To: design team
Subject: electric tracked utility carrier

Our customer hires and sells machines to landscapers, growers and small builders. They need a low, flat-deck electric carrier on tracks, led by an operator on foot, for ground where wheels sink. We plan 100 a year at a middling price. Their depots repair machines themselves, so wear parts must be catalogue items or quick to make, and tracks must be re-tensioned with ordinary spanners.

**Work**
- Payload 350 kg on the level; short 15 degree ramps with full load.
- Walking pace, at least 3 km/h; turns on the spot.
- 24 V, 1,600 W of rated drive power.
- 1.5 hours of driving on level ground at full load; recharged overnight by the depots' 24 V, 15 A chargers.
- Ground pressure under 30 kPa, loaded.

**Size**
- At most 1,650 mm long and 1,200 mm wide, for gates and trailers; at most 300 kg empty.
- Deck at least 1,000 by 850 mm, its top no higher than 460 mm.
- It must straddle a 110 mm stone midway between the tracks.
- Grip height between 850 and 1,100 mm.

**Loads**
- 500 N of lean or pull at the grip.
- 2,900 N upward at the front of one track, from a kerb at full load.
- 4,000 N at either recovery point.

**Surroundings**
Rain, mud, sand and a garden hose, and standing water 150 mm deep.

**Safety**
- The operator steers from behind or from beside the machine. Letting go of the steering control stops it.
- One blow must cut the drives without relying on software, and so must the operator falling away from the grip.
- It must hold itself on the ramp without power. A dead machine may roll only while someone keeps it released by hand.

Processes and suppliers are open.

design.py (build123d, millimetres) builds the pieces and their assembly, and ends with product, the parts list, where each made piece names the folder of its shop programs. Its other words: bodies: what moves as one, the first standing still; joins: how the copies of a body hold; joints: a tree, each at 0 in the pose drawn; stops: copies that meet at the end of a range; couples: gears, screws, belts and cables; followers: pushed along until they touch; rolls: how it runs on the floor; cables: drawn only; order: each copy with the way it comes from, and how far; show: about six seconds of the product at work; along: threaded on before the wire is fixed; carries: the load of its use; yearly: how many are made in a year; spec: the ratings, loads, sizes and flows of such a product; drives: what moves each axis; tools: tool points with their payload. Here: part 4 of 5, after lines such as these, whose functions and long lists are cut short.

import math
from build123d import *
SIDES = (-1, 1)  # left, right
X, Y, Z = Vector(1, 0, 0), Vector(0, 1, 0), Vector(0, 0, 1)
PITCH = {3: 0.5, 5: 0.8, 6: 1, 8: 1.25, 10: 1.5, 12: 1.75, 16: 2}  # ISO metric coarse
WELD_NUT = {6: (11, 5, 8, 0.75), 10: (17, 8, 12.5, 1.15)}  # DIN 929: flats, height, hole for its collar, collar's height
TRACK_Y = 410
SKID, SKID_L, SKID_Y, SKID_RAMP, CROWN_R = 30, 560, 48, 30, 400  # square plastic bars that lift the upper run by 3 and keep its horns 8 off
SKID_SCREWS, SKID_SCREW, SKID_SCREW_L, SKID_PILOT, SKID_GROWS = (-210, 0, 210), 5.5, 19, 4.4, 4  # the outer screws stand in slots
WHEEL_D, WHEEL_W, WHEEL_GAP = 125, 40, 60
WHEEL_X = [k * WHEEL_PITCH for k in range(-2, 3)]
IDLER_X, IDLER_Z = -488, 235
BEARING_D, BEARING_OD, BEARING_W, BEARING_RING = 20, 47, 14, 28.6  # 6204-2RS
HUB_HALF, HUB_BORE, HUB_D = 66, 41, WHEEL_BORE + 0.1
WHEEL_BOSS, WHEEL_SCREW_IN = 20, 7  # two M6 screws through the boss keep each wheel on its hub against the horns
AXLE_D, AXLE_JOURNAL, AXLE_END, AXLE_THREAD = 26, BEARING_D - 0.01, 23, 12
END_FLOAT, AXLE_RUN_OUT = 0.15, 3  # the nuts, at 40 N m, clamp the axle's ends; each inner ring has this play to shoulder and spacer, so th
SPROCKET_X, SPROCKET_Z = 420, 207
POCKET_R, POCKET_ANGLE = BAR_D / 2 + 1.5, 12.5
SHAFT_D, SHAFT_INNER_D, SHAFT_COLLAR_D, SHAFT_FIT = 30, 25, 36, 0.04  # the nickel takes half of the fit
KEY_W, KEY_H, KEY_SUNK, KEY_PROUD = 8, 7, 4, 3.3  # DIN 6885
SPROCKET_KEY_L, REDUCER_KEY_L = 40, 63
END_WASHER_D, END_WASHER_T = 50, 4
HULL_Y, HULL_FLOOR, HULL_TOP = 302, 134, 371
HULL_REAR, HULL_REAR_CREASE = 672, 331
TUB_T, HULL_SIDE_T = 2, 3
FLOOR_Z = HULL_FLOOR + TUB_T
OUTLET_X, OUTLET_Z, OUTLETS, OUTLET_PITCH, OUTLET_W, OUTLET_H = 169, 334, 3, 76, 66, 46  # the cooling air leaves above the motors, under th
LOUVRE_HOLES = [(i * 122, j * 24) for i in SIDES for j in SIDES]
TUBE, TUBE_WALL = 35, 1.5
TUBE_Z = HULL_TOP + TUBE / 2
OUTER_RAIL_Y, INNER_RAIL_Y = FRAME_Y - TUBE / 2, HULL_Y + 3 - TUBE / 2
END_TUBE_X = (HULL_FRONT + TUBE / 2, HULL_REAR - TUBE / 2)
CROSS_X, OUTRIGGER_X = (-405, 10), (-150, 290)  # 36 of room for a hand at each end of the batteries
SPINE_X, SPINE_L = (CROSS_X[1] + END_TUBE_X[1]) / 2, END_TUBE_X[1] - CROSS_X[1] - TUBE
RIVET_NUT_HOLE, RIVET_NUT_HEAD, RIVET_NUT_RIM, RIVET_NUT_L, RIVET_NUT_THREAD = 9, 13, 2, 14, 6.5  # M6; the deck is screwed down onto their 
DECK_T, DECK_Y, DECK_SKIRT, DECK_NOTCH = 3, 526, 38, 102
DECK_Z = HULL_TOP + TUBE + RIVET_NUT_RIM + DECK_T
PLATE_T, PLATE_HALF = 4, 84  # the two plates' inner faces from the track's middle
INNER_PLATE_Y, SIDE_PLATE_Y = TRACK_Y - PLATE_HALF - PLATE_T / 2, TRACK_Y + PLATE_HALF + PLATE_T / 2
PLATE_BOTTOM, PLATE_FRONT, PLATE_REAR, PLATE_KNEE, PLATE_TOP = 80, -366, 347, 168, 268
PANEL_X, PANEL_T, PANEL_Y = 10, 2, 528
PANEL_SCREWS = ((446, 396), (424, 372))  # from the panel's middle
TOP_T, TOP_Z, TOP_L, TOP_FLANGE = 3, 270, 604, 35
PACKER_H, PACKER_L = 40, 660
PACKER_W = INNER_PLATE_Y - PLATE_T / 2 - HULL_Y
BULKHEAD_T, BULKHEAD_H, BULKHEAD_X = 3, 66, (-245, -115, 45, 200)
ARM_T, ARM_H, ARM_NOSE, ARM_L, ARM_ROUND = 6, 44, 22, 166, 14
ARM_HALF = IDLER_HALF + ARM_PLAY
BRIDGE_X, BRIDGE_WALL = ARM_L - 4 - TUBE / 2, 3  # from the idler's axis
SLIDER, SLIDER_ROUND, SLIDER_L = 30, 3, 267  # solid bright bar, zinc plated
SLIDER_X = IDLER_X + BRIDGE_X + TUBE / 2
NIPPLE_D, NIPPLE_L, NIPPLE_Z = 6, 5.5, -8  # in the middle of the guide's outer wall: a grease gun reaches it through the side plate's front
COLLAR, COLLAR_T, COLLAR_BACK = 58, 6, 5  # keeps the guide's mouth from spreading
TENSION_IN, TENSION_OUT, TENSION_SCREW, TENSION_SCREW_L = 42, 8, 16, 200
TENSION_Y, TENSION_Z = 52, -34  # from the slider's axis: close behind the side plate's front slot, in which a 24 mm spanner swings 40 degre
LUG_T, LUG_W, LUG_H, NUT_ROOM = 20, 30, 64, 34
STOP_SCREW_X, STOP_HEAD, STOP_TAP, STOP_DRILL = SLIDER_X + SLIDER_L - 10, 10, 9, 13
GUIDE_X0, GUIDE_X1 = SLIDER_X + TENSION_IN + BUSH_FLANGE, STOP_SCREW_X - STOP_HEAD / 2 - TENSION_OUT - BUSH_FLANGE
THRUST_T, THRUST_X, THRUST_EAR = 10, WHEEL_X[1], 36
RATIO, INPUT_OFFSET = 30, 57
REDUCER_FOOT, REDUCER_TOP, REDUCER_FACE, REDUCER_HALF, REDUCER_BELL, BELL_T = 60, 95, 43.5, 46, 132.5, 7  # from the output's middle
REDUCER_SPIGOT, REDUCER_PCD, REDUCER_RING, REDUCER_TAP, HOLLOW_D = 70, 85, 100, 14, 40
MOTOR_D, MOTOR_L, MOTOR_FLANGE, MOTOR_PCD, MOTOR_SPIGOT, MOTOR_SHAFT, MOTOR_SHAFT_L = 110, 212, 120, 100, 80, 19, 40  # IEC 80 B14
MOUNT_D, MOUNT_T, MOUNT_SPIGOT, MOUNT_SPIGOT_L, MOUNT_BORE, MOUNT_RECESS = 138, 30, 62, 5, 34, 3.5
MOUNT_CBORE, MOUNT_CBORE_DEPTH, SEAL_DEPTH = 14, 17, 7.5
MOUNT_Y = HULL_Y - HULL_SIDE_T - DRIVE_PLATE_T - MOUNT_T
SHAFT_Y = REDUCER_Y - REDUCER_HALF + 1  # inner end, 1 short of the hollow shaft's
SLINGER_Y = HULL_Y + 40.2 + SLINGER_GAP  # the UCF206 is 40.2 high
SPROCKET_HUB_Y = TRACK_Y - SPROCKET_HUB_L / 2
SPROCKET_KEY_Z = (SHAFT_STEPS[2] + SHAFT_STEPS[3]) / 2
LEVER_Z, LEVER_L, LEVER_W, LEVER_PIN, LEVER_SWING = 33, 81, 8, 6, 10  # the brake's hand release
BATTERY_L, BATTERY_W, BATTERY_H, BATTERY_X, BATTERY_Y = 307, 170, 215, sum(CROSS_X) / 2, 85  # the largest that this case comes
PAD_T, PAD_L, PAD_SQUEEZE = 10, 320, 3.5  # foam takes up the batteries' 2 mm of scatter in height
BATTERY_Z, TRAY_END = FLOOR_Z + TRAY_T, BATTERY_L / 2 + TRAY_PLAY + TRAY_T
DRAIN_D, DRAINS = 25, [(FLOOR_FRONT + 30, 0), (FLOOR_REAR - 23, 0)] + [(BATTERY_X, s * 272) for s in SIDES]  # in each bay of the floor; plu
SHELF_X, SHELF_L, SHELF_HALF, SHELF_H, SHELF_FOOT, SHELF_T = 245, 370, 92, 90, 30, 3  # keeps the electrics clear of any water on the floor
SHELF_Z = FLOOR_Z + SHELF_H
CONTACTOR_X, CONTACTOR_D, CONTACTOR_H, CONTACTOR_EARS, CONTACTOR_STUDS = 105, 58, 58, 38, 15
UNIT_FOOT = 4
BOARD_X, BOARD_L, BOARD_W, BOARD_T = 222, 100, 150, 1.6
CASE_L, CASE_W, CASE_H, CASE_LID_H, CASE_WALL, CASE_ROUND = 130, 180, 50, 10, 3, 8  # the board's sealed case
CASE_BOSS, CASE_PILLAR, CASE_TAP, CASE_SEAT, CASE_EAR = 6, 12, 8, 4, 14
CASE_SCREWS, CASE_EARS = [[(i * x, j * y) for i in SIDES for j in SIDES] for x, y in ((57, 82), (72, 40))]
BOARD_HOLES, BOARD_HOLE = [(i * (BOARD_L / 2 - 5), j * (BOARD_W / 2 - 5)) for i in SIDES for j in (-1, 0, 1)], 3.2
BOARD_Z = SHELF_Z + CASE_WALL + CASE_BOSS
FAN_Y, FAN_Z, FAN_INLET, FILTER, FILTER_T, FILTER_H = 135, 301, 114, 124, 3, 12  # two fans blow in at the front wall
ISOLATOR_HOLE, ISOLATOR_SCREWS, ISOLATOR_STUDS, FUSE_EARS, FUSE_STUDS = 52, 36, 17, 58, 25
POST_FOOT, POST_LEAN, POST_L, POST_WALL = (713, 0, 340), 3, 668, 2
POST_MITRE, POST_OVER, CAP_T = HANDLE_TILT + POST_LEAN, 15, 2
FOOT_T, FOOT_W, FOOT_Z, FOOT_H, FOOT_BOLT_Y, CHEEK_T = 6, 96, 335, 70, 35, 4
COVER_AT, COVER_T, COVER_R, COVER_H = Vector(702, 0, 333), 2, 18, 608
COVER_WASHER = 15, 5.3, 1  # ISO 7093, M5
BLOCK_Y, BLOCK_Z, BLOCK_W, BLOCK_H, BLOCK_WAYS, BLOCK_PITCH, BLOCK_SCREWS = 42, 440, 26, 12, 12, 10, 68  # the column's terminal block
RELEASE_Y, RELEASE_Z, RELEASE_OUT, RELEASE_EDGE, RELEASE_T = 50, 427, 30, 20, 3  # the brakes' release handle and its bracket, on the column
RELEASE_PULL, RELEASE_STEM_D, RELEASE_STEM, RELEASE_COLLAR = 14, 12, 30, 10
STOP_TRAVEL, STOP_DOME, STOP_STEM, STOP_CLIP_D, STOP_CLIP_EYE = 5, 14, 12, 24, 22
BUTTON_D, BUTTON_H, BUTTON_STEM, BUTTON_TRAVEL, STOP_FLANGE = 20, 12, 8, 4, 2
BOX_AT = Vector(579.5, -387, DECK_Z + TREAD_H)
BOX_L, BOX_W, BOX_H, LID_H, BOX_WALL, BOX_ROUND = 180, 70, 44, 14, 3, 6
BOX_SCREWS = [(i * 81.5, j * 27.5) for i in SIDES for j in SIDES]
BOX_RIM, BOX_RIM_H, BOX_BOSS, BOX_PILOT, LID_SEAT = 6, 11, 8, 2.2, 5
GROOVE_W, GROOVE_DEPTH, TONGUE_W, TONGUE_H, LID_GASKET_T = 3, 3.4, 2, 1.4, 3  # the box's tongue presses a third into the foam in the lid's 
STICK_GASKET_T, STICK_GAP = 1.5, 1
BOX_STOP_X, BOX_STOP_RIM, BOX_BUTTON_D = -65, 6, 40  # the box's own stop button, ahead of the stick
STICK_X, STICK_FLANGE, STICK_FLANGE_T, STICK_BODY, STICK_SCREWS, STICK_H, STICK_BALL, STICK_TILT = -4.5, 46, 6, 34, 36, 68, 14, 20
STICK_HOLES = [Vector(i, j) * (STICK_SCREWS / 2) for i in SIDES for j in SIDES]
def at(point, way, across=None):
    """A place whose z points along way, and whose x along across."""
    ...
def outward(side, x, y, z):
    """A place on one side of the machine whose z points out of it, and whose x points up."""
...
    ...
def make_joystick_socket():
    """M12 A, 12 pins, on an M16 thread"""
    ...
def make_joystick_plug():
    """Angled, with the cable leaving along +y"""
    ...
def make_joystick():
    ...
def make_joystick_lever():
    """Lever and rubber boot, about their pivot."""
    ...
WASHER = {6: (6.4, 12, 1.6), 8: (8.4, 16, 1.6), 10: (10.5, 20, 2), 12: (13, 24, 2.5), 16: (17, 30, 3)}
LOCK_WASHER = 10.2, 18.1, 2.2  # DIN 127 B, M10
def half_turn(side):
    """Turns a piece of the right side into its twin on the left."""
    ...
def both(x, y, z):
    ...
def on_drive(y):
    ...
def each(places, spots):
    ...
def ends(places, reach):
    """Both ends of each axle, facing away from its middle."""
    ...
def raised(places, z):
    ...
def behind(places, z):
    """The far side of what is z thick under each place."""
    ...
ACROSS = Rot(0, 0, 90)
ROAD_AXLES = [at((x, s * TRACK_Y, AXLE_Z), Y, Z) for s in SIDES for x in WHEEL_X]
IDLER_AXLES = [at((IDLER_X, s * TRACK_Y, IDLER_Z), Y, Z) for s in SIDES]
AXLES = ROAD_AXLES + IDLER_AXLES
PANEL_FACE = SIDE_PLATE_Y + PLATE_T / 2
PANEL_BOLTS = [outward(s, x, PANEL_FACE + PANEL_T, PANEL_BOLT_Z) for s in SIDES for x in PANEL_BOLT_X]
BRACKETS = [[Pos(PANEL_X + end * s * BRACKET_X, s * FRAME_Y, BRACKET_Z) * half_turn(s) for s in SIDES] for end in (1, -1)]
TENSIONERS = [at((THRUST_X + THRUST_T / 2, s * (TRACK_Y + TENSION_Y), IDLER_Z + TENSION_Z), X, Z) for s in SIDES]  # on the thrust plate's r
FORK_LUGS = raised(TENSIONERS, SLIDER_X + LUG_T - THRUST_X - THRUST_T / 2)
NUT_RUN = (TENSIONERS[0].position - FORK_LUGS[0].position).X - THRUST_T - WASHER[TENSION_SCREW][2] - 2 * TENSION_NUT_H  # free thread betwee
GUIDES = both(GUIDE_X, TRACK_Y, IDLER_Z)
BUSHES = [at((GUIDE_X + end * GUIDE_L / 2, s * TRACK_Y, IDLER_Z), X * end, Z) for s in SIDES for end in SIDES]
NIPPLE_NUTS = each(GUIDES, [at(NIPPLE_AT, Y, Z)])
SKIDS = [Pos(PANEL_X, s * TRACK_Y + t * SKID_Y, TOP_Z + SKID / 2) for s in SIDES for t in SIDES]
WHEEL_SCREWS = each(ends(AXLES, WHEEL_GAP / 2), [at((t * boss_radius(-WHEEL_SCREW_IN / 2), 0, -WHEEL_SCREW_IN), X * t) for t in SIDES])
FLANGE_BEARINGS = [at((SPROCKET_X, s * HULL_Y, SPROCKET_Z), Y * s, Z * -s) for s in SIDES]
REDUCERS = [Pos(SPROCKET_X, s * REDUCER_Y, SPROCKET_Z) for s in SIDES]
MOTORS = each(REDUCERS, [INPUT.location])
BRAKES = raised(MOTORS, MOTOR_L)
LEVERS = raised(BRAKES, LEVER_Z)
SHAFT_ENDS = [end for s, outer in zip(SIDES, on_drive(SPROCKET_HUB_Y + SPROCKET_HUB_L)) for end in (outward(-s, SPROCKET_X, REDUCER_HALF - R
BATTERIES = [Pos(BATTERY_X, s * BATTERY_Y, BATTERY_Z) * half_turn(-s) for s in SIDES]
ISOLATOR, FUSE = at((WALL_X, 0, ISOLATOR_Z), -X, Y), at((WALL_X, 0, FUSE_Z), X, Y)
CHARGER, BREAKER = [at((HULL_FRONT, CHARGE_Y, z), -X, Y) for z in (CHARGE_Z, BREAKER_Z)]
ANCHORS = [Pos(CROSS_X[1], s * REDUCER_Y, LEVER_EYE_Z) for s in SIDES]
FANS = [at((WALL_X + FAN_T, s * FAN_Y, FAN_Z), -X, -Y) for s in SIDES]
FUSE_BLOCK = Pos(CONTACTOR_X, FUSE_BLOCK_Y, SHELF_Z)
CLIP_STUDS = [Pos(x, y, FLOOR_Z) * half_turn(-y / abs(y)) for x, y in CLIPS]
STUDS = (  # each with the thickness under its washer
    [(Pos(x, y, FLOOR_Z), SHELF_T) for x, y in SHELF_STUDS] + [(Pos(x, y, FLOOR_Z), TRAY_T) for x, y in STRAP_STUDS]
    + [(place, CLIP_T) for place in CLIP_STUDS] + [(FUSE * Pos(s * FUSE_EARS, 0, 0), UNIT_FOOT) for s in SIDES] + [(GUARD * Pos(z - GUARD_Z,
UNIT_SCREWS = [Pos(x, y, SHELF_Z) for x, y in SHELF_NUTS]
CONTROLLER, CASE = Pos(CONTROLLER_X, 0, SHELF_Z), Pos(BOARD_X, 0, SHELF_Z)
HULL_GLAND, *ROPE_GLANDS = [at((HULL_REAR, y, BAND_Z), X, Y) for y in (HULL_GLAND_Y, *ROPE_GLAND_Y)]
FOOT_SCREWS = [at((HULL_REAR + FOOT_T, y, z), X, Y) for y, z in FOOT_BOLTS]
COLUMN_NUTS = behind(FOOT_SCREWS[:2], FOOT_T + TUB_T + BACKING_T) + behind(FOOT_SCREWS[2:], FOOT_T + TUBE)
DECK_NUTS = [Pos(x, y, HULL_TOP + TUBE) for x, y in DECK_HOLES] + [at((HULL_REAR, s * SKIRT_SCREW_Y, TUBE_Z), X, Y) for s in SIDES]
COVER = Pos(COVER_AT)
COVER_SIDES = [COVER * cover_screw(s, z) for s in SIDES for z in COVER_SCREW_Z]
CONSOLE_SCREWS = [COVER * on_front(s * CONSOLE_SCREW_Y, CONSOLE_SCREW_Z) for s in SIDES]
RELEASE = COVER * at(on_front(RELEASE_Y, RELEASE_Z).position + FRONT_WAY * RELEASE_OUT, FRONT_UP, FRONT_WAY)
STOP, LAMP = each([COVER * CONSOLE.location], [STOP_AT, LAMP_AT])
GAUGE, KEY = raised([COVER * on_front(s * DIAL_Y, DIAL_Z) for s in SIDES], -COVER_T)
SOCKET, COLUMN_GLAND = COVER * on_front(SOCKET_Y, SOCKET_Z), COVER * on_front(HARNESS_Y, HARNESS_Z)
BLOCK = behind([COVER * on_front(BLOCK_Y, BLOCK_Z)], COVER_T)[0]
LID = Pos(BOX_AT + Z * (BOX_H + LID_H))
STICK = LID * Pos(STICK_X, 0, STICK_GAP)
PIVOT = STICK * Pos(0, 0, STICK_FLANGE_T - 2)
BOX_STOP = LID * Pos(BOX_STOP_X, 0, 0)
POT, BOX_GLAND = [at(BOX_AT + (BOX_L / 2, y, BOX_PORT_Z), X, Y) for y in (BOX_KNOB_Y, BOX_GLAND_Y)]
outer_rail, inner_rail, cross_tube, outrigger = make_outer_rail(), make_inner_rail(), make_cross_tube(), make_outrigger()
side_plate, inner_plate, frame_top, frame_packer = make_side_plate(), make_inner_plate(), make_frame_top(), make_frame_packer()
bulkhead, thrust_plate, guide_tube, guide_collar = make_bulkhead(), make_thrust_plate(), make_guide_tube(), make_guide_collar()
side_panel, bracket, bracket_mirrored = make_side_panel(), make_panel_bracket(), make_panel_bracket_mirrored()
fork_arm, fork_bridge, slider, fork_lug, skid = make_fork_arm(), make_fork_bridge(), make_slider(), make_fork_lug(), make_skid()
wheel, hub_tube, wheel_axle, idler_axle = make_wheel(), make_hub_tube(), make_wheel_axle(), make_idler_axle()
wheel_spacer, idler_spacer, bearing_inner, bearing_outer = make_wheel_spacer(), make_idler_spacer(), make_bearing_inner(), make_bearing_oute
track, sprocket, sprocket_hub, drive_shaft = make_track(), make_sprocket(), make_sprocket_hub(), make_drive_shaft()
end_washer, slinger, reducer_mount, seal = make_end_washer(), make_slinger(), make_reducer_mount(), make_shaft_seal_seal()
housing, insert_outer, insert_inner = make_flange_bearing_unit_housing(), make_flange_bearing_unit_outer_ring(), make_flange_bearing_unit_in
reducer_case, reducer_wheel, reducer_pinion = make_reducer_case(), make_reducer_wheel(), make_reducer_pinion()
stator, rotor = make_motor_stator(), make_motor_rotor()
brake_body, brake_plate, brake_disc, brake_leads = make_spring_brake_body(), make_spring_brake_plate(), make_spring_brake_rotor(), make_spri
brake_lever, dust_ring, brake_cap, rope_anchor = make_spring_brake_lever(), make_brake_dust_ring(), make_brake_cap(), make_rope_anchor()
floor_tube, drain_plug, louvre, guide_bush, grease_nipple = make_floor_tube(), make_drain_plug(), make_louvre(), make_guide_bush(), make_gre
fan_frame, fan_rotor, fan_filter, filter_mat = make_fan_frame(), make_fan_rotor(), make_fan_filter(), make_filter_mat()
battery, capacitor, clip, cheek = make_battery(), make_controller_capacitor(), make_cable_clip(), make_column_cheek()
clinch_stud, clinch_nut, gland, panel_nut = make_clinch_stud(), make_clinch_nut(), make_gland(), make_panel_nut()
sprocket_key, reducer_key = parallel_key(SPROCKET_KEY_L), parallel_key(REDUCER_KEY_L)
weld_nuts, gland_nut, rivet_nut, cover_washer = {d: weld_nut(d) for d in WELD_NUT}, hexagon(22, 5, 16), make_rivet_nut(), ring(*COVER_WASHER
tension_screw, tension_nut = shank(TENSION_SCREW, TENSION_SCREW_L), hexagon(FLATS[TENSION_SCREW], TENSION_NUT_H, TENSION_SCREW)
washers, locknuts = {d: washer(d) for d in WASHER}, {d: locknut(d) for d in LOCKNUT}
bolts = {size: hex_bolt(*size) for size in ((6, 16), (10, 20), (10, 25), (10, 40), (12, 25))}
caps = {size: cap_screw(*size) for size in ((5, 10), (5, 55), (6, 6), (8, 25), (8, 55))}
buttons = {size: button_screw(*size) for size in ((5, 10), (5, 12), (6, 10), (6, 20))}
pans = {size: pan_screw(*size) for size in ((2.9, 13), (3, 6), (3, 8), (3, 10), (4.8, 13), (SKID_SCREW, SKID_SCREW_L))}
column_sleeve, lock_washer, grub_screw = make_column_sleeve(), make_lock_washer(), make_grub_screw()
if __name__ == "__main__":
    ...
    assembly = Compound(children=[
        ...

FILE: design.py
        Pos(END_TUBE_X[0], 0, TUBE_Z) * ACROSS * make_front_tube(),  # Front tube-1
        Pos(END_TUBE_X[1], 0, TUBE_Z) * ACROSS * make_rear_tube(),  # Rear tube-1
        *[Pos(x, 0, TUBE_Z) * ACROSS * cross_tube for x in CROSS_X],  # Cross tube
        Pos(SPINE_X, 0, TUBE_Z) * make_spine(),  # Spine-1
        *[Pos(x, s * (OUTER_RAIL_Y + INNER_RAIL_Y) / 2, TUBE_Z) * ACROSS * outrigger for s in SIDES for x in OUTRIGGER_X],  # Outrigger
        *[place * column_sleeve for place in raised(FOOT_SCREWS[2:], -FOOT_T)],  # Column sleeve
        Pos(0, 0, HULL_TOP + TUBE) * make_deck_gasket(),  # Deck gasket-1
        Pos(0, 0, DECK_Z) * make_deck(),  # Deck-1
        *[place * buttons[6, 20] for place in raised(DECK_NUTS, RIVET_NUT_RIM + DECK_T)],  # Deck screw
        *[place * rivet_nut for place in DECK_NUTS],  # Deck nut

        *[place * frame_packer for place in both((PLATE_FRONT + PLATE_REAR) / 2, HULL_Y + PACKER_W / 2, HULL_FLOOR + PACKER_H / 2)],  # Frame packer
        *[Pos(0, s * INNER_PLATE_Y, 0) * inner_plate for s in SIDES],  # Inner plate
        *[place * frame_top for place in both(PANEL_X, TRACK_Y, TOP_Z)],  # Frame top
        *[place * skid for place in SKIDS],  # Skid
        *[place * pans[SKID_SCREW, SKID_SCREW_L] for place in behind(each(SKIDS, [X * x for x in SKID_SCREWS]), SKID / 2 + TOP_T)],  # Skid screw
        *[Pos(x, s * TRACK_Y, IDLER_Z) * half_turn(s) * bulkhead for s in SIDES for x in BULKHEAD_X],  # Bulkhead
        *[place * thrust_plate for place in both(THRUST_X, TRACK_Y, IDLER_Z)],  # Thrust plate
        *[place * guide_tube for place in GUIDES],  # Guide tube
        *[place * guide_bush for place in BUSHES],  # Guide bush
        *[place * weld_nuts[NIPPLE_D] for place in NIPPLE_NUTS],  # Nipple nut
        *[place * grease_nipple for place in raised(NIPPLE_NUTS, WELD_NUT[NIPPLE_D][1])],  # Grease nipple
        *[Pos(GUIDE_X0 + COLLAR_BACK, s * TRACK_Y, IDLER_Z) * guide_collar for s in SIDES],  # Guide collar
        *[place * weld_nuts[10] for place in behind(PANEL_BOLTS, PANEL_T + PLATE_T + TOP_T)],  # Weld nut
        *[place * bracket for place in BRACKETS[0]],  # Panel bracket
        *[place * bracket_mirrored for place in BRACKETS[1]],  # Panel bracket mirrored
        *[Pos(0, s * SIDE_PLATE_Y, 0) * side_plate for s in SIDES],  # Side plate
        *[place * side_panel for place in both(PANEL_X, PANEL_FACE, 0)],  # Side panel
        *[place * washers[10] for place in PANEL_BOLTS],  # Panel washer
        *[place * bolts[10, 20] for place in raised(PANEL_BOLTS, WASHER[10][2])],  # Panel bolt
        *[outward(s, PANEL_X + end * x, PANEL_Y, z) * buttons[5, 10] for s in SIDES for end in SIDES for x, z in PANEL_SCREWS],  # Panel screw

        *[place * hub_tube for place in AXLES],  # Hub tube
        *[place * wheel for place in ends(AXLES, WHEEL_GAP / 2)],  # Wheel
        *[place * buttons[6, 10] for place in WHEEL_SCREWS],  # Wheel screw
        *[place * bearing_outer for place in ends(AXLES, HUB_HALF - BEARING_W)],  # Wheel bearing outer
        *[place * bearing_inner for place in ends(AXLES, HUB_HALF - BEARING_W)],  # Wheel bearing inner
        *[place * wheel_axle for place in ROAD_AXLES],  # Wheel axle
        *[place * wheel_spacer for place in ends(ROAD_AXLES, HUB_HALF)],  # Wheel spacer
        *[place * washers[12] for place in ends(ROAD_AXLES, PLATE_HALF + PLATE_T)],  # Axle washer
        *[place * locknuts[12] for place in ends(ROAD_AXLES, PLATE_HALF + PLATE_T + WASHER[12][2])],  # Axle nut
        *[place * idler_axle for place in IDLER_AXLES],  # Idler axle
        *[place * idler_spacer for place in ends(IDLER_AXLES, HUB_HALF)],  # Idler spacer
        *[place * washers[12] for place in ends(IDLER_AXLES, ARM_HALF + ARM_T)],  # Idler washer
        *[place * bolts[12, 25] for place in ends(IDLER_AXLES, ARM_HALF + ARM_T + WASHER[12][2])],  # Idler bolt
        *[Pos(IDLER_X, s * TRACK_Y + t * (ARM_HALF + ARM_T / 2), IDLER_Z) * fork_arm for s in SIDES for t in SIDES],  # Fork arm
        *[place * ACROSS * fork_bridge for place in both(IDLER_X + BRIDGE_X, TRACK_Y, IDLER_Z)],  # Fork bridge
        *[Pos(SLIDER_X, s * TRACK_Y, IDLER_Z) * slider for s in SIDES],  # Slider
        *[place * fork_lug for place in both(SLIDER_X + LUG_T / 2, TRACK_Y + TENSION_Y, IDLER_Z + TENSION_Z)],  # Fork lug
        *[place * caps[6, 6] for place in behind(both(STOP_SCREW_X, TRACK_Y, IDLER_Z), SLIDER / 2)],  # Stop screw
        *[place * tension_screw for place in behind(FORK_LUGS, LUG_T)],  # Tension screw
        *[place * tension_nut for place in FORK_LUGS],  # Jam nut
        *[place * washers[TENSION_SCREW] for place in behind(TENSIONERS, THRUST_T) + TENSIONERS],  # Tension washer
        *[place * tension_nut for place in behind(TENSIONERS, THRUST_T + WASHER[TENSION_SCREW][2])],  # Tension nut
        *[place * tension_nut for place in raised(TENSIONERS, WASHER[TENSION_SCREW][2])],  # Lock nut
        *[Pos(0, s * TRACK_Y, 0) * track for s in SIDES],  # Track

        *[Pos(SPROCKET_X, s * TRACK_Y, SPROCKET_Z) * Rot(0, -POCKET_ANGLE, 0) * sprocket for s in SIDES],  # Sprocket
        *[place * sprocket_hub for place in on_drive(SPROCKET_HUB_Y)],  # Sprocket hub
        *[place * drive_shaft for place in on_drive(SHAFT_Y)],  # Drive shaft
        *[at((SPROCKET_X, s * (SHAFT_Y + SPROCKET_KEY_Z), SPROCKET_Z + SHAFT_D / 2 - KEY_SUNK), Z, Y) * sprocket_key for s in SIDES],  # Sprocket key
        *[at((SPROCKET_X, s * (SHAFT_Y - 0.5 + REDUCER_KEY_L / 2), SPROCKET_Z + SHAFT_INNER_D / 2 - KEY_SUNK), Z, Y) * reducer_key for s in SIDES],  # Reducer key
        *[place * end_washer for place in SHAFT_ENDS],  # End washer
        *[place * lock_washer for place in raised(SHAFT_ENDS, END_WASHER_T)],  # Lock washer
        *[place * bolts[10, 25] for place in raised(SHAFT_ENDS, END_WASHER_T + LOCK_WASHER[2])],  # End bolt
        *[place * slinger for place in on_drive(SLINGER_Y)],  # Slinger
        *[place * housing for place in FLANGE_BEARINGS],  # Flange bearing housing
        *[place * insert_outer for place in FLANGE_BEARINGS],  # Flange bearing outer
        *[place * insert_inner for place in FLANGE_BEARINGS],  # Flange bearing inner
        *[place * grub_screw for place in each(FLANGE_BEARINGS, GRUBS)],  # Grub screw
        *[outward(s, x, HULL_Y + FLANGE_BEARING_UNIT_G, z) * bolts[10, 40] for s in SIDES for x, z in BEARING_BOLTS],  # Flange bolt
        *[place * reducer_mount for place in on_drive(MOUNT_Y)],  # Reducer mount
        *[place * seal for place in on_drive(MOUNT_Y + MOUNT_T + MOUNT_SPIGOT_L - SEAL_DEPTH)],  # Shaft seal
        *[place * caps[8, 25] for place in each(on_drive(MOUNT_Y + MOUNT_T - MOUNT_CBORE_DEPTH), REDUCER_BOLTS)],  # Mount screw
        *[place * reducer_case for place in REDUCERS],  # Reducer case
        *[place * reducer_wheel for place in REDUCERS],  # Reducer wheel
        *[place * reducer_pinion for place in MOTORS],  # Reducer pinion
        *[place * stator for place in MOTORS],  # Motor stator
        *[place * rotor for place in MOTORS],  # Motor rotor
        *[place * bolts[6, 16] for place in behind(each(MOTORS, MOTOR_BOLTS), BELL_T)],  # Motor bolt
        *[place * brake_body for place in BRAKES],  # Brake body
        *[place * brake_plate for place in BRAKES],  # Brake plate
        *[place * brake_disc for place in BRAKES],  # Brake disc
        *[place * brake_leads for place in BRAKES],  # Brake leads
        *[place * brake_lever for place in LEVERS],  # Brake lever
        *[place * dust_ring for place in BRAKES],  # Brake dust ring
        *[place * brake_cap for place in raised(BRAKES, SPRING_BRAKE_L - BRAKE_RECESS)],  # Brake cap
        *[place * caps[5, 55] for place in raised(each(BRAKES, BRAKE_BOLTS), SPRING_BRAKE_L)],  # Brake screw
        *[place * rope_anchor for place in ANCHORS],  # Rope anchor

        *[place * Pos(0, 0, -TUB_T) * clinch_stud for place, _ in STUDS],  # Hull stud
        *[place * Pos(0, 0, t) * washers[6] for place, t in STUDS],  # Stud washer
        *[place * Pos(0, 0, t + WASHER[6][2]) * locknuts[6] for place, t in STUDS],  # Stud nut
        Pos(BATTERY_X, 0, FLOOR_Z) * make_battery_tray(),  # Battery tray-1
        *[place * battery for place in BATTERIES],  # Battery
        Pos(BATTERY_X, 0, FLOOR_Z) * make_battery_strap(),  # Battery strap-1
        Pos(BATTERY_X, 0, BATTERY_Z + BATTERY_H - PAD_SQUEEZE) * make_battery_pad(),  # Battery pad-1
        *[place * clip for place in CLIP_STUDS],  # Cable clip
        FUSE * make_fuse_holder(),  # Fuse holder-1
        ISOLATOR * make_isolator(),  # Isolator-1
        ISOLATOR * Pos(0, 0, 8) * make_isolator_knob(),  # Isolator knob-1
        *[ISOLATOR * Pos(s * ISOLATOR_SCREWS, 0, TUB_T) * buttons[5, 12] for s in SIDES],  # Isolator screw
        CHARGER * make_charge_socket(),  # Charge socket-1
        BREAKER * make_charge_breaker(),  # Charge breaker-1
        *[place * fan_frame for place in FANS],  # Fan frame
        *[place * fan_rotor for place in FANS],  # Fan rotor
        *[place * fan_filter for place in raised(FANS, FAN_T + TUB_T)],  # Fan filter
        *[place * filter_mat for place in raised(FANS, FAN_T + TUB_T)],  # Filter mat
        *[place * pans[4.8, 13] for place in raised(each(FANS, FAN_SCREWS), FAN_T + TUB_T + FILTER_T)],  # Fan screw
        Pos(SHELF_X, 0, FLOOR_Z) * make_equipment_shelf(),  # Equipment shelf-1
        *[place * clinch_nut for place in behind(UNIT_SCREWS, SHELF_T)],  # Shelf nut
        *[place * caps[5, 10] for place in raised(UNIT_SCREWS, UNIT_FOOT)],  # Unit screw
        Pos(CONTACTOR_X, 0, SHELF_Z) * make_contactor(),  # Contactor-1
        FUSE_BLOCK * make_fuse_block(),  # Fuse block-1
        CONTROLLER * make_controller_sink(),  # Controller sink-1
        CONTROLLER * make_controller_board(),  # Controller board-1
        CONTROLLER * make_controller_strip(),  # Controller terminals-1
        *[CONTROLLER * Pos(CAPACITOR_X, y, CONTROLLER_DECK) * capacitor for y in (-42, -14, 14, 42)],  # Controller capacitor
        CONTROLLER * make_controller_cover(),  # Controller cover-1
        CASE * make_board_case(),  # Board case-1
        CASE * Pos(0, 0, CASE_H + CASE_LID_H) * Rot(180, 0, 0) * make_board_case_lid(),  # Board case lid-1
        *[CASE * Pos(x, y, CASE_H + CASE_SEAT) * pans[3, 10] for x, y in CASE_SCREWS],  # Case screw
        Pos(BOARD_X, 0, BOARD_Z) * make_interface_board(),  # Interface board-1
        *[Pos(x, y, BOARD_Z + BOARD_T) * pans[3, 6] for x, y in BOARD_SCREWS],  # Board screw

        Pos(HULL_REAR, 0, 0) * make_column_foot(),  # Column foot-1
        Pos(HULL_REAR - TUB_T, 0, 0) * make_foot_backing(),  # Foot backing-1
        *[Pos(0, s * (TUBE + CHEEK_T) / 2, 0) * cheek for s in SIDES],  # Column cheek
        *[place * caps[8, 25] for place in FOOT_SCREWS[:2]],  # Foot screw
        *[place * caps[8, 55] for place in FOOT_SCREWS[2:]],  # Column screw
        *[place * washers[8] for place in COLUMN_NUTS],  # Column washer
        *[place * locknuts[8] for place in raised(COLUMN_NUTS, WASHER[8][2])],  # Column nut
        POST * make_post(),  # Post-1
        POST * Pos(0, 0, POST_L + POST_OVER) * Rot(0, POST_MITRE, 0) * make_post_cap(),  # Post cap-1
        HANDLE * make_handle(),  # Handle-1
        COVER * make_column_front_left(),  # Column front left-1
        COVER * make_column_front_right(),  # Column front right-1
        RELEASE * make_release_bracket(),  # Release bracket-1
        RELEASE * make_release_guide(),  # Release guide-1
        RELEASE * Pos(0, 0, RELEASE_COLLAR) * make_release_handle(),  # Release handle-1
        COVER * make_column_cover(),  # Column cover-1
        COVER * make_console(),  # Console-1
        *[place * clinch_nut for place in behind(COVER_SIDES + CONSOLE_SCREWS, 2 * COVER_T)],  # Cover nut
        *[place * cover_washer for place in COVER_SIDES],  # Cover washer
        *[place * buttons[5, 10] for place in raised(COVER_SIDES, COVER_WASHER[2]) + CONSOLE_SCREWS],  # Cover screw
        STOP * make_stop_switch(),  # Stop switch-1
        STOP * Pos(0, 0, STOP_DOME) * make_stop_sleeve(),  # Stop sleeve-1
        STOP * Pos(0, 0, STOP_DOME) * make_stop_button(),  # Stop button-1
        STOP * Pos(0, 0, STOP_DOME) * make_stop_clip(),  # Stop clip-1
        LAMP * make_lamp(),  # Lamp-1
        LAMP * Pos(0, 0, 3) * make_lamp_lens(),  # Lamp lens-1
        GAUGE * make_battery_gauge(),  # Battery gauge-1
        KEY * make_key_switch(),  # Key switch-1
        KEY * Pos(0, 0, 8) * make_key(),  # Key-1
        BLOCK * make_terminal_block(),  # Terminal block-1

        *[place * buttons[5, 12] for place in behind([BLOCK * Pos(0, s * BLOCK_SCREWS) for s in SIDES], COVER_T)],  # Block screw
        SOCKET * make_joystick_socket(),  # Joystick socket-1
        SOCKET * Pos(0, 0, 4) * make_joystick_plug(),  # Joystick plug-1
        *[place * panel_nut for place in behind([STOP, LAMP, GAUGE, KEY], COVER_T) + behind([CHARGER, BREAKER], TUB_T) + behind([POT], BOX_WALL) + behind([RELEASE], RELEASE_T) + behind([BOX_STOP], BOX_WALL)],  # Panel nut
        *[place * gland for place in (HULL_GLAND, BOX_GLAND, COLUMN_GLAND, *ROPE_GLANDS)],  # Gland
        *[place * gland_nut for place in behind([HULL_GLAND], TUB_T) + behind([BOX_GLAND], BOX_WALL) + behind([SOCKET, COLUMN_GLAND], COVER_T) + behind(ROPE_GLANDS, TUB_T)],  # Gland nut

        Pos(BOX_AT) * make_joystick_box(),  # Joystick box-1
        LID * Rot(180, 0, 0) * make_joystick_lid(),  # Joystick lid-1
        LID * Pos(0, 0, GROOVE_DEPTH - LID_H - LID_GASKET_T) * make_lid_gasket(),  # Lid gasket-1
        *[LID * Pos(x, y, LID_SEAT - LID_H) * pans[2.9, 13] for x, y in BOX_SCREWS],  # Lid screw
        STICK * Pos(0, 0, -STICK_GAP) * make_joystick_gasket(),  # Joystick gasket-1
        STICK * make_joystick(),  # Joystick-1
        PIVOT * make_joystick_lever(),  # Joystick lever-1
        BOX_STOP * make_box_stop(),  # Box stop-1
        BOX_STOP * Pos(0, 0, BOX_STOP_RIM + BUTTON_TRAVEL) * make_box_button(),  # Box button-1
        *[place * pans[3, 8] for place in behind(each([STICK], STICK_HOLES), STICK_GAP + BOX_WALL)],  # Joystick screw
        POT * make_speed_pot(),  # Speed pot-1
        POT * Pos(0, 0, 6) * make_speed_knob(),  # Speed knob-1
    ])


# ---- The product

STEEL, ALLOY, SHEET_ALLOY, STAINLESS = "mild steel S235", "aluminium 6061-T6", "aluminium 5052-H32", "stainless steel 303"
YELLOW, BLACK, IVORY, BLUE, GREY = "#f2c40f paint", "black paint", "#e6e6d8 paint", "#1c22b0 plastic", "#dcdcd0 plastic"
MADE = [
    (STEEL, YELLOW, ["Hull tub", "Hull side", "Hull post", "Floor tube", "Front guard", "Rope anchor", "Drive plate", "Outer rail", "Inner rail", "Front tube", "Cross tube", "Spine", "Outrigger", "Column sleeve",
                     "Frame packer", "Inner plate", "Frame top", "Bulkhead", "Thrust plate", "Guide tube", "Guide collar", "Panel bracket", "Panel bracket mirrored", "Side plate", "Side panel",
                     "Fork arm", "Battery tray", "Battery strap", "Column foot", "Column cheek", "Post", "Post cap", "Handle", "Column front left", "Column front right", "Release bracket"]),
    ("structural steel S355", YELLOW, ["Rear tube", "Tow hook", "Fork bridge", "Fork lug"]),
    ("structural steel S355", "zinc steel", ["Slider"]),
    (STEEL, BLACK, ["Foot backing"]),
    (STEEL, "#7c7a74 paint", ["Sprocket hub"]),
    ("wear steel 450 HB", "#7c7a74 paint", ["Sprocket"]),
    (STEEL, "zinc steel", ["End washer"]),
    ("alloy steel 42CrMo4", "nickel", ["Drive shaft"]),
    (STAINLESS, "stainless steel", ["Wheel axle", "Idler axle", "Wheel spacer", "Idler spacer"]),
    ("rubber NBR", "black rubber", ["Slinger"]),
    (ALLOY, "aluminium", ["Hub tube", "Reducer mount"]),
    (SHEET_ALLOY, "aluminium", ["Deck", "Rating plate", "Equipment shelf", "Console"]),
    (SHEET_ALLOY, IVORY, ["Column cover"]),
    ("PA6-GF30", BLUE, ["Wheel"]),
    ("PA12", GREY, ["Joystick box", "Joystick lid"]),
    ("HDPE", "black plastic", ["Skid"]),
    ("foam", "black foam", ["Deck gasket", "Battery pad", "Lid gasket", "Joystick gasket"]),
    ("FR4", "green", ["Interface board"]),
]
STANDARD = {
    "ISO4017 M6x16": ["Motor bolt"], "ISO4017 M10x20": ["Panel bolt"], "ISO4017 M10x25": ["End bolt"], "ISO4017 M10x40": ["Flange bolt"],
    "ISO4017 M12x25": ["Idler bolt"], "ROD M16x200": ["Tension screw"], "ISO4032 M16": ["Tension nut", "Lock nut", "Jam nut"], "ISO7089 M16": ["Tension washer"],
    "ISO4762 M5x10": ["Unit screw"], "ISO4762 M5x55": ["Brake screw"], "ISO4762 M6x6": ["Stop screw"], "ISO4762 M8x25": ["Mount screw", "Foot screw"], "ISO4762 M8x55": ["Column screw"],
    "ISO7380 M5x10": ["Panel screw", "Cover screw", "Louvre screw"], "ISO7380 M5x12": ["Isolator screw", "Block screw"], "ISO7380 M6x10": ["Wheel screw"], "ISO7380 M6x20": ["Deck screw"],
    "ISO7045 M3x6": ["Board screw"], "ISO7045 M3x8": ["Joystick screw"], "ISO7045 M3x10": ["Case screw"], "TAPPING 2.9x13": ["Lid screw"], "TAPPING 4.8x13": ["Fan screw"], "TAPPING 5.5x19": ["Skid screw"],
    "ISO7040 M6": ["Stud nut"], "ISO7040 M8": ["Column nut"], "ISO7040 M12": ["Axle nut"],
    "ISO7089 M6": ["Stud washer"], "ISO7089 M8": ["Column washer"], "ISO7089 M10": ["Panel washer"], "ISO7089 M12": ["Axle washer", "Idler washer"],
    "CLINCH M5": ["Shelf nut", "Cover nut"], "STUD M6x16": ["Hull stud"], "ISO4026 M6x5": ["Grub screw"],
    "BEARING 6204": ["Wheel bearing inner", "Wheel bearing outer"],
}
PLATED = {**dict.fromkeys(["Stop screw", "Foot screw", "Column screw", "Isolator screw", "Block screw", "Deck screw", "Grub screw", "Wheel screw", "Louvre screw"], "zinc steel"),
          **dict.fromkeys(["Panel screw", "Cover screw", "Tension screw", "Tension nut", "Lock nut", "Jam nut"], "black zinc")}


def thread(d, start, end, pitch=None, male=False):
    return {"male": male, "d": d, "pitch": pitch or PITCH[d], "from": list(Vector(start)), "to": list(Vector(end))}


def unit(name, *parts):
    """The parts of one bought unit, each as (piece, material, finish, grams, its threads)."""
    return {piece: {"bought": name, "material": material, "finish": finish, "grams": grams, **({"threads": threads} if threads else {})} for piece, material, finish, grams, *threads in parts}


BARREL_M22 = thread(BARREL, (0, 0, 0), (0, 0, -BARREL_THREAD), 1, male=True)
WELD_NUT_THREAD = {d: thread(d, Z * -collar, Z * h) for d, (_, h, _, collar) in WELD_NUT.items()}
BOUGHT = {
    **unit("rubber track 180 x 72 x 33, forged links and steel cords", ("Track", "rubber", "black rubber", 16000)),
    **unit("helical-hypoid reducer size 50, 30:1, 92%, IEC 80 B14 input, hollow output 25",
           ("Reducer case", "aluminium A380", "grey paint", 2000, *[thread(8, (p.X, s * REDUCER_FACE, p.Y), (p.X, s * (REDUCER_FACE - REDUCER_TAP), p.Y)) for s in SIDES for p in REDUCER_BOLTS]),
           ("Reducer wheel", "case-hardening steel 16MnCr5", "bright steel", 1400), ("Reducer pinion", "case-hardening steel 16MnCr5", "bright steel", 900)),
    **unit("permanent-magnet DC motor 24 V 800 W 3200 rpm, IEC 80 B14, with tail shaft and NTC thermistor",
           ("Motor stator", STEEL, BLACK, 4100, *[thread(6, p, p + Z * 12) for p in MOTOR_BOLTS], *[thread(5, p + Z * MOTOR_L, p + Z * (MOTOR_L - 15)) for p in BRAKE_BOLTS]),
           ("Motor rotor", "steel and copper", "bright steel", 2400)),
    **unit("spring-applied brake 8 N m, 24 V, bore 14, 103 x 42.8, with hand release and its switch, dust ring and sealing cap", ("Brake body", STEEL, "zinc steel", 1008), ("Brake plate", STEEL, "nitrided grey steel", 348),
           ("Brake disc", "steel hub, aluminium disc with linings", "black linings", 144), ("Brake leads", "copper wire in silicone", "red silicone", 0.31), ("Brake lever", STEEL, "zinc steel", 65),
           ("Brake dust ring", "rubber NBR", "black rubber", 15), ("Brake cap", "LDPE", "black plastic", 6)),
    **unit("spring-return pull handle without a lock, with two Bowden cables, 22 mm", ("Release guide", "brass", "nickel", 75, BARREL_M22), ("Release handle", "steel with a plastic grip", "black plastic", 45)),
    **unit("four-bolt flange bearing UCF206, bore 30", ("Flange bearing housing", "cast iron", BLACK, 790),
           ("Flange bearing outer", "bearing steel 100Cr6 with rubber seals", "bright steel", 170),
           ("Flange bearing inner", "bearing steel 100Cr6", "bright steel", 140, *[thread(FLANGE_BEARING_UNIT_GRUB, grub.position, (grub * Pos(0, 0, -GRUB_L)).position) for grub in GRUBS])),
    **unit("rotary shaft seal 30 x 47 x 7, type AS, nbr", ("Shaft seal", "rubber NBR", "black rubber", 15.8)),
    **unit("parallel key DIN6885 A 8 x 7 x 40, steel C45", ("Sprocket key", "steel C45", "bright steel", 17)),
    **unit("parallel key DIN6885 A 8 x 7 x 63, steel C45", ("Reducer key", "steel C45", "bright steel", 27)),
    **unit("spring lock washer M10, DIN 127 B, 10.2 x 18.1 x 2.2", ("Lock washer", "spring steel", "zinc steel", 2.6)),
    **unit("weld nut M10, DIN 929", ("Weld nut", STEEL, YELLOW, 10, WELD_NUT_THREAD[10])),
    **unit("weld nut M6, DIN 929", ("Nipple nut", STEEL, YELLOW, 3, WELD_NUT_THREAD[NIPPLE_D])),
    **unit("grease nipple M6, DIN 71412 A, straight", ("Grease nipple", "zinc steel", "zinc steel", 3.1, thread(NIPPLE_D, (0, 0, -NIPPLE_L), (0, 0, 0), male=True))),
    **unit("flanged glide bush for telescopic square tube, 40 x 40 x 2 over 30 x 30", ("Guide bush", "acetal (POM)", "black plastic", 20)),
    **unit("rubber grommet, blind, for a 25 mm hole, 25 x 19, 2 mm panel", ("Drain plug", "rubber", "black rubber", 3.3)),
    **unit("louvred vent 260 x 64 with mesh, stainless", ("Louvre", "stainless steel 304", "stainless steel", 150)),
    **unit("large washer ISO7093 M5, 15 x 1", ("Cover washer", "mild steel", "black zinc", 1.2)),
    **unit("blind rivet nut M6, flat head on a sealing ring, sheet 0.5-3, steel", ("Deck nut", STEEL, "zinc steel", 4.3, thread(6, Z * (RIVET_NUT_THREAD - RIVET_NUT_L), Z * -RIVET_NUT_L))),
    **unit("rubber-lined P-clip for 20 mm, M6", ("Cable clip", STEEL, "black rubber", 14)),
    **unit("AGM battery 12 V 90 Ah, M8 terminals", ("Battery", "lead in an ABS case", "dark grey plastic", 27000)),
    **unit("bolt-down fuse 32 V 150 A in its holder", ("Fuse holder", "PA6-GF30", "black plastic", 95)),
    **unit("blade fuse block 32 V, three separate ways with fuses of 25 A, 7.5 A and 2 A", ("Fuse block", "PA6-GF30", "black plastic", 55)),
    **unit("battery isolator switch 48 V 275 A", ("Isolator", "PC", "black plastic", 230, *[thread(5, (s * ISOLATOR_SCREWS, 0, 0), (s * ISOLATOR_SCREWS, 0, -12)) for s in SIDES]), ("Isolator knob", "PC", "red plastic", 25)),
    **unit("sealed contactor 24 V coil 5 W, 200 A", ("Contactor", "PA6-GF30", "black plastic", 430)),
    **unit("two-channel DC motor controller 24 V, 2 x 60 A, 120 A peak, sealed to IP65", ("Controller sink", ALLOY, "black anodised aluminium", 640), ("Controller board", "FR4", "green", 120),
           ("Controller terminals", "PA6-GF30", "black plastic", 110), ("Controller capacitor", "aluminium", "dark blue plastic", 22), ("Controller cover", "PC", "black plastic", 30)),
    **unit("junction box 180 x 130 x 60, IP66, base with lugs, brass inserts and twelve membrane entries",
           ("Board case", "PC", GREY, 210, *[thread(3, (x, y, CASE_WALL + CASE_BOSS), (x, y, CASE_WALL)) for x, y in BOARD_HOLES], *[thread(3, (x, y, CASE_H), (x, y, CASE_H - CASE_TAP)) for x, y in CASE_SCREWS])),
    **unit("junction box 180 x 130 x 60, IP66, clear lid with seal", ("Board case lid", "PC", "clear", 100)),
    **unit("barrier terminal block, 12 ways, 300 V 15 A", ("Terminal block", "PA6 with brass terminals", "black plastic", 70, *[thread(5, Y * s * BLOCK_SCREWS, Y * s * BLOCK_SCREWS + Z * BLOCK_H) for s in SIDES])),
    **unit("charge socket 24 V 15 A with inhibit pin and cap, 22 mm", ("Charge socket", "PA6-GF30", "black plastic", 45, BARREL_M22)),
    **unit("thermal circuit breaker 32 V 20 A with boot, 22 mm", ("Charge breaker", "PA6-GF30", "black plastic", 32, BARREL_M22)),
    **unit("axial fan 120 x 120 x 38, 24 V 7 W, 185 m3/h, IP55", ("Fan frame", "PBT-GF30", "black plastic", 180), ("Fan rotor", "PBT-GF30", "black plastic", 124)),
    **unit("fan grille 120 with filter mat", ("Fan filter", "ABS", "black plastic", 45), ("Filter mat", "open-cell polyurethane foam", "black foam", 2)),
    **unit("lanyard stop switch with a latching push-to-stop button, 24 V 10 A, two poles, 22 mm", ("Stop switch", "PA6", "black plastic", 45, BARREL_M22), ("Stop sleeve", "PA6", "black plastic", 2),
           ("Stop button", "PA6", "#a01820 plastic", 5), ("Stop clip", "PA6", "black plastic", 3)),
    **unit("latching push-to-stop button with 40 mm mushroom head, 24 V 10 A, two poles, 22 mm", ("Box stop", "PA6", "black plastic", 45, BARREL_M22), ("Box button", "PA6", "#a01820 plastic", 15)),
    **unit("LED pilot lamp 24 V 0.5 W, green, 22 mm", ("Lamp", "PA6", "black plastic", 16, BARREL_M22), ("Lamp lens", "PC", "#10a070 plastic", 4)),
    **unit("battery gauge 24 V 0.5 W, 22 mm", ("Battery gauge", "PC", "black plastic", 30, BARREL_M22)),
    **unit("key switch 24 V 10 A, two positions, 22 mm", ("Key switch", "PA6", "black plastic", 45, BARREL_M22), ("Key", "nickel silver", "nickel", 12)),
    **unit("sealed potentiometer 10 kOhm with knob, 22 mm", ("Speed pot", "PA6", "black plastic", 28, BARREL_M22), ("Speed knob", "ABS", "black plastic", 7)),
    **unit("two-axis Hall joystick 5 V, two opposed channels an axis, sprung to centre, with boot", ("Joystick", "PA6-GF30 with brass inserts", "black plastic", 60, *[thread(3, p, p + Z * (STICK_FLANGE_T - 1.5)) for p in STICK_HOLES]), ("Joystick lever", "steel with a rubber boot", "black plastic", 35)),
    **unit("M12 A panel socket 12 pins 30 V 1.5 A", ("Joystick socket", "brass", "nickel", 14, thread(16, (0, 0, 0), (0, 0, -12), 1.5, male=True), thread(12, (0, 0, 4), (0, 0, -5), 1))),
    **unit("M12 A angled plug 12 pins 30 V 1.5 A", ("Joystick plug", "PA6", "black plastic", 16, thread(12, (0, 0, 0), (0, 0, -8), 1, male=True))),
    **unit("panel nut M22 x 1", ("Panel nut", "PA6-GF30", "black plastic", 2, thread(BARREL, (0, 0, 0), (0, 0, 5), 1))),
    **unit("gland locknut M16 x 1.5", ("Gland nut", "PA6-GF30", "black plastic", 1.5, thread(16, (0, 0, 0), (0, 0, 5), 1.5))),
    "Gland": {"bought": "GLAND M16", "finish": "black plastic"},
}
PLANNED_THREADS = {
    "Wheel axle": [thread(AXLE_THREAD, (0, 0, s * (PLATE_HALF + AXLE_END)), (0, 0, s * (PLATE_HALF + AXLE_RUN_OUT)), male=True) for s in SIDES],
    "Hub tube": [thread(6, (t * HUB_D / 2, 0, s * (WHEEL_GAP / 2 - WHEEL_SCREW_IN)), (t * HUB_BORE / 2, 0, s * (WHEEL_GAP / 2 - WHEEL_SCREW_IN))) for s in SIDES for t in SIDES],
    "Hull side": [thread(5, (OUTLET_X + x, -HULL_SIDE_T / 2, OUTLET_Z + z), (OUTLET_X + x, HULL_SIDE_T / 2, OUTLET_Z + z)) for x, z in LOUVRE_HOLES],
    "Fork lug": [thread(TENSION_SCREW, X * -LUG_T / 2, X * LUG_T / 2)]}
NAME = {-1: "left", 1: "right"}


def copies(piece, *numbers):
    return [f"{piece}-{k}" for k in numbers]


def span(piece, first, last):
    return copies(piece, *range(first, last + 1))


def of(side, piece, count=1):
    """The copies of a piece on one side, which has count of them."""
    return span(piece, 1, count) if side < 0 else span(piece, count + 1, 2 * count)


def mine(side, *pieces):
    return [of(side, piece)[0] for piece in pieces]


def joined(how, firsts, seconds):
    return [[a, b, how] for a in firsts for b in seconds]


def paired(how, firsts, seconds):
    return [[a, b, how] for a, b in zip(firsts, seconds)]


def put(what, way=Z, travel=60):
    return {"put": what, "from": [round(v, 6) for v in Vector(way).normalized()], "travel": travel}


def led(what, *path):
    return {"put": what, "path": [list(Vector(move)) for move in path]}


def group(name, *steps):
    return {"group": name, "steps": list(steps)}


def axis_of(place):
    return Plane(place).z_dir


def hinge(name, on, place, **more):
    return {"name": name, "type": "hinge", "on": on, "moves": name, "at": list(place.position), "axis": list(axis_of(place)), **more}


# Axles 1 to 5 are the left road wheels, 6 to 10 the right ones, 11 and 12 the idlers.
ROLLERS = {**{f"{NAME[s]} wheel {k + 1}": (s, len(WHEEL_X) * (s > 0) + k + 1) for s in SIDES for k in range(len(WHEEL_X))}, "left idler": (-1, 11), "right idler": (1, 12)}


def pair(piece, axle):
    return copies(piece, 2 * axle - 1, 2 * axle)


def axle_parts(axle):
    """The axle's copy and its two spacers."""
    kind, k = ("Wheel", axle) if axle <= len(ROAD_AXLES) else ("Idler", axle - len(ROAD_AXLES))
    return f"{kind} axle-{k}", pair(f"{kind} spacer", k)


def wheel_screws(axle):
    return span("Wheel screw", 4 * axle - 3, 4 * axle)


def roller_steps(axle):
    shaft, spacers = axle_parts(axle)
    steps = [{"put": copies("Hub tube", axle)}, put([shaft], Y, 190)]
    for t, wheel_copy, outer, inner, spacer_copy in zip(SIDES, pair("Wheel", axle), pair("Wheel bearing outer", axle), pair("Wheel bearing inner", axle), spacers):
        steps += [put([outer, inner], Y * t, 60), put([wheel_copy], Y * t, 100), put([spacer_copy], Y * t, 45)]
    return steps + [put(wheel_screws(axle)[t > 0::2], Z * t, 45) for t in SIDES]


BODIES, JOINTS, COUPLES, STOPS = {"chassis": []}, [], [], []
FOLLOWERS = [{"joint": "stop", "between": ["Stop sleeve-1", "Stop clip-1"], "toward": -1}]
for s in SIDES:
    side, idler = NAME[s], ROLLERS[f"{NAME[s]} idler"][1]
    BODIES[f"{side} sprocket"] = mine(s, "Sprocket", "Sprocket hub", "Drive shaft", "Sprocket key", "Reducer key", "Slinger", "Flange bearing inner", "Reducer wheel") + [copy for piece in ("End washer", "Lock washer", "End bolt", "Grub screw") for copy in of(s, piece, 2)]
    BODIES[f"{side} rotor"] = mine(s, "Motor rotor", "Reducer pinion", "Brake disc")
    BODIES[f"{side} fork"] = (mine(s, "Fork bridge", "Slider", "Fork lug", "Tension screw", "Jam nut", "Stop screw", "Idler axle") + pair("Wheel bearing inner", idler)
                              + of(s, "Fork arm", 2) + of(s, "Idler spacer", 2) + of(s, "Idler washer", 2) + of(s, "Idler bolt", 2))
    # The track pushes the fork in until the tension nut bears on the thrust plate, so a turn of that nut moves the fork by 2; the lock nut is backed off first, and clamps the plate afterwards.
    # The sheath of each brake cable bears on the lever's eye, and its rope is fast to an anchor: the brakes are free only while the handle on the column is held up.
    BODIES.update({f"{side} {name}": mine(s, piece) for name, piece in (("tension nut", "Tension nut"), ("lock nut", "Lock nut"), ("brake lever", "Brake lever"), ("fan", "Fan rotor"))})
    turn = 360 / PITCH[TENSION_SCREW]
    JOINTS += [
        hinge(f"{side} sprocket", "chassis", at((SPROCKET_X, s * TRACK_Y, SPROCKET_Z), Y)),
        hinge(f"{side} rotor", "chassis", MOTORS[s > 0]),
        {"name": f"{side} fork", "type": "slide", "on": "chassis", "moves": f"{side} fork", "at": [SLIDER_X, s * TRACK_Y, IDLER_Z], "axis": list(-X), "range": [-TENSION_IN, TENSION_OUT]},
        hinge(f"{side} lock nut", f"{side} fork", TENSIONERS[s > 0], type="screw", pitch=PITCH[TENSION_SCREW], range=[0, turn * TENSION_OUT]),
        hinge(f"{side} tension nut", f"{side} fork", TENSIONERS[s > 0], type="screw", pitch=PITCH[TENSION_SCREW], range=[-turn * NUT_RUN, turn * TENSION_OUT], after={f"{side} lock nut": turn * TENSION_OUT}),
        hinge(f"{side} brake lever", "chassis", at(LEVERS[s > 0].position, -Y), range=[0, LEVER_SWING]),
        hinge(f"{side} fan", "chassis", FANS[s > 0])]
    COUPLES += [
        {"follows": f"{side} rotor", "drive": f"{side} sprocket", "ratio": RATIO, "between": mine(s, "Reducer pinion", "Reducer wheel"), "unit": True},
        {"follows": f"{side} brake lever", "drive": "release", "ratio": LEVER_SWING / RELEASE_PULL, "cable": True}]
    FOLLOWERS.append({"joint": f"{side} fork", "between": mine(s, "Tension nut", "Tension washer"), "toward": -1})
    STOPS += [{"joint": f"{side} fork", "at": -TENSION_IN, "between": mine(s, "Fork bridge") + of(s, "Guide bush", 2)[:1]},
              {"joint": f"{side} fork", "at": TENSION_OUT, "between": mine(s, "Stop screw") + of(s, "Guide bush", 2)[1:]},
              {"joint": f"{side} tension nut", "at": -turn * NUT_RUN, "between": mine(s, "Tension nut", "Jam nut")}]
for name, (s, axle) in ROLLERS.items():
    BODIES[name] = copies("Hub tube", axle) + pair("Wheel", axle) + pair("Wheel bearing outer", axle) + wheel_screws(axle)
    JOINTS.append(hinge(name, f"{NAME[s]} fork" if "idler" in name else "chassis", AXLES[axle - 1]))
    COUPLES.append({"follows": name, "drive": f"{NAME[s]} sprocket", "between": [pair("Wheel", axle)[0]] + mine(s, "Sprocket"), "belt": of(s, "Track")[0]})
BODIES.update({"joystick": ["Joystick lever-1"], "release": ["Release handle-1"], "stop": ["Stop sleeve-1"], "button": ["Stop button-1"], "clip": ["Stop clip-1"], "box button": ["Box button-1"], "key": ["Key-1"], "isolator": ["Isolator knob-1"], "speed": ["Speed knob-1"]})
JOINTS += [
    hinge("joystick", "chassis", PIVOT, type="ball", range=[-STICK_TILT, STICK_TILT], holds_by=["Joystick lever-1", "Joystick-1"]),  # a gimbal that springs back to centre and does not twist
    hinge("release", "chassis", RELEASE, type="slide", range=[0, RELEASE_PULL], holds_by="hand"),
    hinge("clip", "chassis", at(STOP.position, CONSOLE.x_dir), type="slide", range=[0, 2 * STOP_CLIP_D], loose=True),
    hinge("stop", "chassis", STOP, type="slide", range=[-STOP_TRAVEL, 0], after={"clip": 2 * STOP_CLIP_D}),  # its spring pulls it in, and opens both poles, once the lanyard has drawn the clip from under it
    hinge("button", "stop", STOP, type="slide", range=[-BUTTON_TRAVEL, 0], holds_by=["Stop button-1", "Stop sleeve-1"]),  # a blow opens the same poles with the clip in; it stays down until it is pulled
    hinge("box button", "chassis", BOX_STOP, type="slide", range=[-BUTTON_TRAVEL, 0], holds_by=["Box button-1", "Box stop-1"]),  # it too stays down until it is pulled
    hinge("key", "chassis", KEY, range=[0, 90], holds_by=["Key-1", "Key switch-1"]),
    hinge("isolator", "chassis", ISOLATOR, range=[0, 90], holds_by=["Isolator knob-1", "Isolator-1"]),
    hinge("speed", "chassis", POT, range=[-135, 135], holds_by=["Speed knob-1", "Speed pot-1"])]
STOPS.append({"joint": "button", "at": -BUTTON_TRAVEL, "between": ["Stop button-1", "Stop sleeve-1"]})
STOPS.append({"joint": "box button", "at": -BUTTON_TRAVEL, "between": ["Box button-1", "Box stop-1"]})

JOINS = (
    joined("weld", ["Hull tub-1"], span("Hull side", 1, 2) + span("Hull post", 1, 6) + ["Front tube-1", "Rear tube-1", "Battery tray-1"]) + joined("press", ["Hull tub-1"], span("Hull stud", 1, len(STUDS)))
    + joined("weld", span("Floor tube", 1, 2), ["Hull tub-1", "Battery tray-1"] + span("Hull side", 1, 2)) + joined("weld", ["Cross tube-2"], span("Rope anchor", 1, 2)) + joined("snap", ["Hull tub-1"], span("Drain plug", 1, len(DRAINS)))
    + joined("weld", ["Front tube-1", "Rear tube-1"], span("Outer rail", 1, 2) + span("Inner rail", 1, 2))
    + joined("weld", span("Cross tube", 1, 2), span("Inner rail", 1, 2)) + joined("weld", ["Spine-1"], ["Cross tube-2", "Rear tube-1"])
    + joined("crimp", ["Front tube-1"], span("Deck nut", 9, 12)) + joined("crimp", ["Rear tube-1"], span("Deck nut", 13, 18))
    + joined("weld", ["Rear tube-1"], span("Column sleeve", 1, 2)) + joined("weld", ["Release bracket-1"], ["Post-1", "Column front right-1"])
    + joined("weld", ["Post-1"], ["Post cap-1", "Handle-1", "Column front left-1", "Column front right-1"]) + joined("weld", ["Column foot-1", "Post-1"], span("Column cheek", 1, 2))
    + paired("glue", ["Hull tub-1", "Battery strap-1", "Joystick lid-1"], ["Rating plate-1", "Battery pad-1", "Lid gasket-1"]) + joined("glue", ["Deck gasket-1"], span("Inner rail", 1, 2))
    + joined("press", ["Equipment shelf-1"], span("Shelf nut", 1, len(UNIT_SCREWS))) + joined("press", ["Console-1"], span("Cover nut", 5, 6))
    + joined("rests", ["Joystick box-1"], ["Deck-1"]))
for s in SIDES:
    JOINS += (
        joined("weld", mine(s, "Hull side"), mine(s, "Drive plate", "Tow hook", "Inner rail", "Frame packer", "Frame top"))
        + joined("weld", of(s, "Hull post", 3), mine(s, "Hull side", "Inner rail")) + joined("weld", of(s, "Hull post", 3)[2:], mine(s, "Drive plate")) + joined("crimp", mine(s, "Inner rail"), of(s, "Deck nut", 4))
        + joined("weld", of(s, "Outrigger", 2), mine(s, "Inner rail", "Outer rail")) + joined("weld", mine(s, "Outer rail"), mine(s, "Panel bracket", "Panel bracket mirrored"))
        + joined("weld", mine(s, "Inner plate"), mine(s, "Frame packer", "Frame top", "Thrust plate") + of(s, "Bulkhead", 4))
        + joined("weld", mine(s, "Frame top"), mine(s, "Thrust plate") + of(s, "Bulkhead", 4) + of(s, "Weld nut", 4)) + joined("weld", mine(s, "Guide tube"), of(s, "Bulkhead", 4)[:2] + mine(s, "Guide collar", "Thrust plate", "Nipple nut"))
        + joined("snap", mine(s, "Guide tube"), of(s, "Guide bush", 2))
        + joined("weld", mine(s, "Fork bridge"), of(s, "Fork arm", 2) + mine(s, "Slider", "Fork lug"))
        + joined("weld", mine(s, "Sprocket"), mine(s, "Sprocket hub")) + joined("press", mine(s, "Drive shaft"), mine(s, "Slinger"))
        + joined("press", mine(s, "Reducer mount"), mine(s, "Shaft seal")) + joined("press", [f"Column front {NAME[s]}-1"], of(s, "Cover nut", 2)))
for _, axle in ROLLERS.values():
    JOINS += joined("press", copies("Hub tube", axle), pair("Wheel", axle) + pair("Wheel bearing outer", axle))

# The chassis is welded, drilled for the deck and coated as one, before rating plate and rivet nuts go on. Screws in tapped holes are set with medium thread locker.
# The hull's seams are welded all along, so that it is tight up to the fans' sills. Each fork's slider is zinc plated after welding, and masked when the fork is coated.
# The reducer mounts are bedded in flange sealant, and their bolts are tightened once the shaft is through.
ORDER = [
    {"put": ["Hull tub-1"]}, put(span("Hull stud", 1, 10), -Z, 30), put(span("Hull stud", 11, 12), -X, 30), put(span("Hull stud", 13, 16), X, 30), put(["Battery tray-1"], Z, 250), put(span("Floor tube", 1, 2), Z, 250),
    *[put(mine(s, piece), Y * s, 30) for s in SIDES for piece in ("Hull side", "Tow hook", "Frame packer", "Inner plate")], put(span("Drive plate", 1, 2), Z, 240), put(span("Hull post", 1, 6), Z, 240),
    *[step for s in SIDES for step in (
        put(mine(s, "Frame top"), Y * s, 200), put(of(s, "Bulkhead", 4) + mine(s, "Thrust plate"), -Z, 200), put(mine(s, "Guide tube"), -X, 450), put(mine(s, "Guide collar"), -X, 300),
        led(of(s, "Weld nut", 4), Y * -s * 15, -Z * 190), led(mine(s, "Nipple nut"), Y * s * 15, -Z * 190))],
    put(span("Inner rail", 1, 2)), put(["Front tube-1", "Rear tube-1"] + span("Cross tube", 1, 2) + span("Outrigger", 1, 4)), put(["Spine-1"] + span("Outer rail", 1, 2)),
    put(span("Column sleeve", 1, 2), X), led(span("Rope anchor", 1, 2), X * 40, Z * 80),
    *[put(mine(s, "Panel bracket", "Panel bracket mirrored"), Y * s) for s in SIDES], put(["Rating plate-1"], X - Z, 30), put(span("Deck nut", 1, 16), Z, 30), put(span("Deck nut", 17, 18), X, 30), put(span("Drain plug", 1, len(DRAINS)), -Z, 30),
    group("shelf", {"put": ["Equipment shelf-1"]}, put(span("Shelf nut", 1, len(SHELF_NUTS)), -Z, 100), put(["Contactor-1", "Fuse block-1", "Board case-1"], Z, 30), put(["Interface board-1"]),
          put(["Controller sink-1", "Controller board-1", "Controller terminals-1", "Controller cover-1"] + span("Controller capacitor", 1, 4)), put(span("Unit screw", 1, len(SHELF_NUTS)) + span("Board screw", 1, len(BOARD_HOLES)), Z, 80)),
    led(["@shelf"], Z * 20, Y * 141, Z * 300), put(span("Stud washer", 1, 4), Z, 300), put(span("Stud nut", 1, 4), Z, 300)]
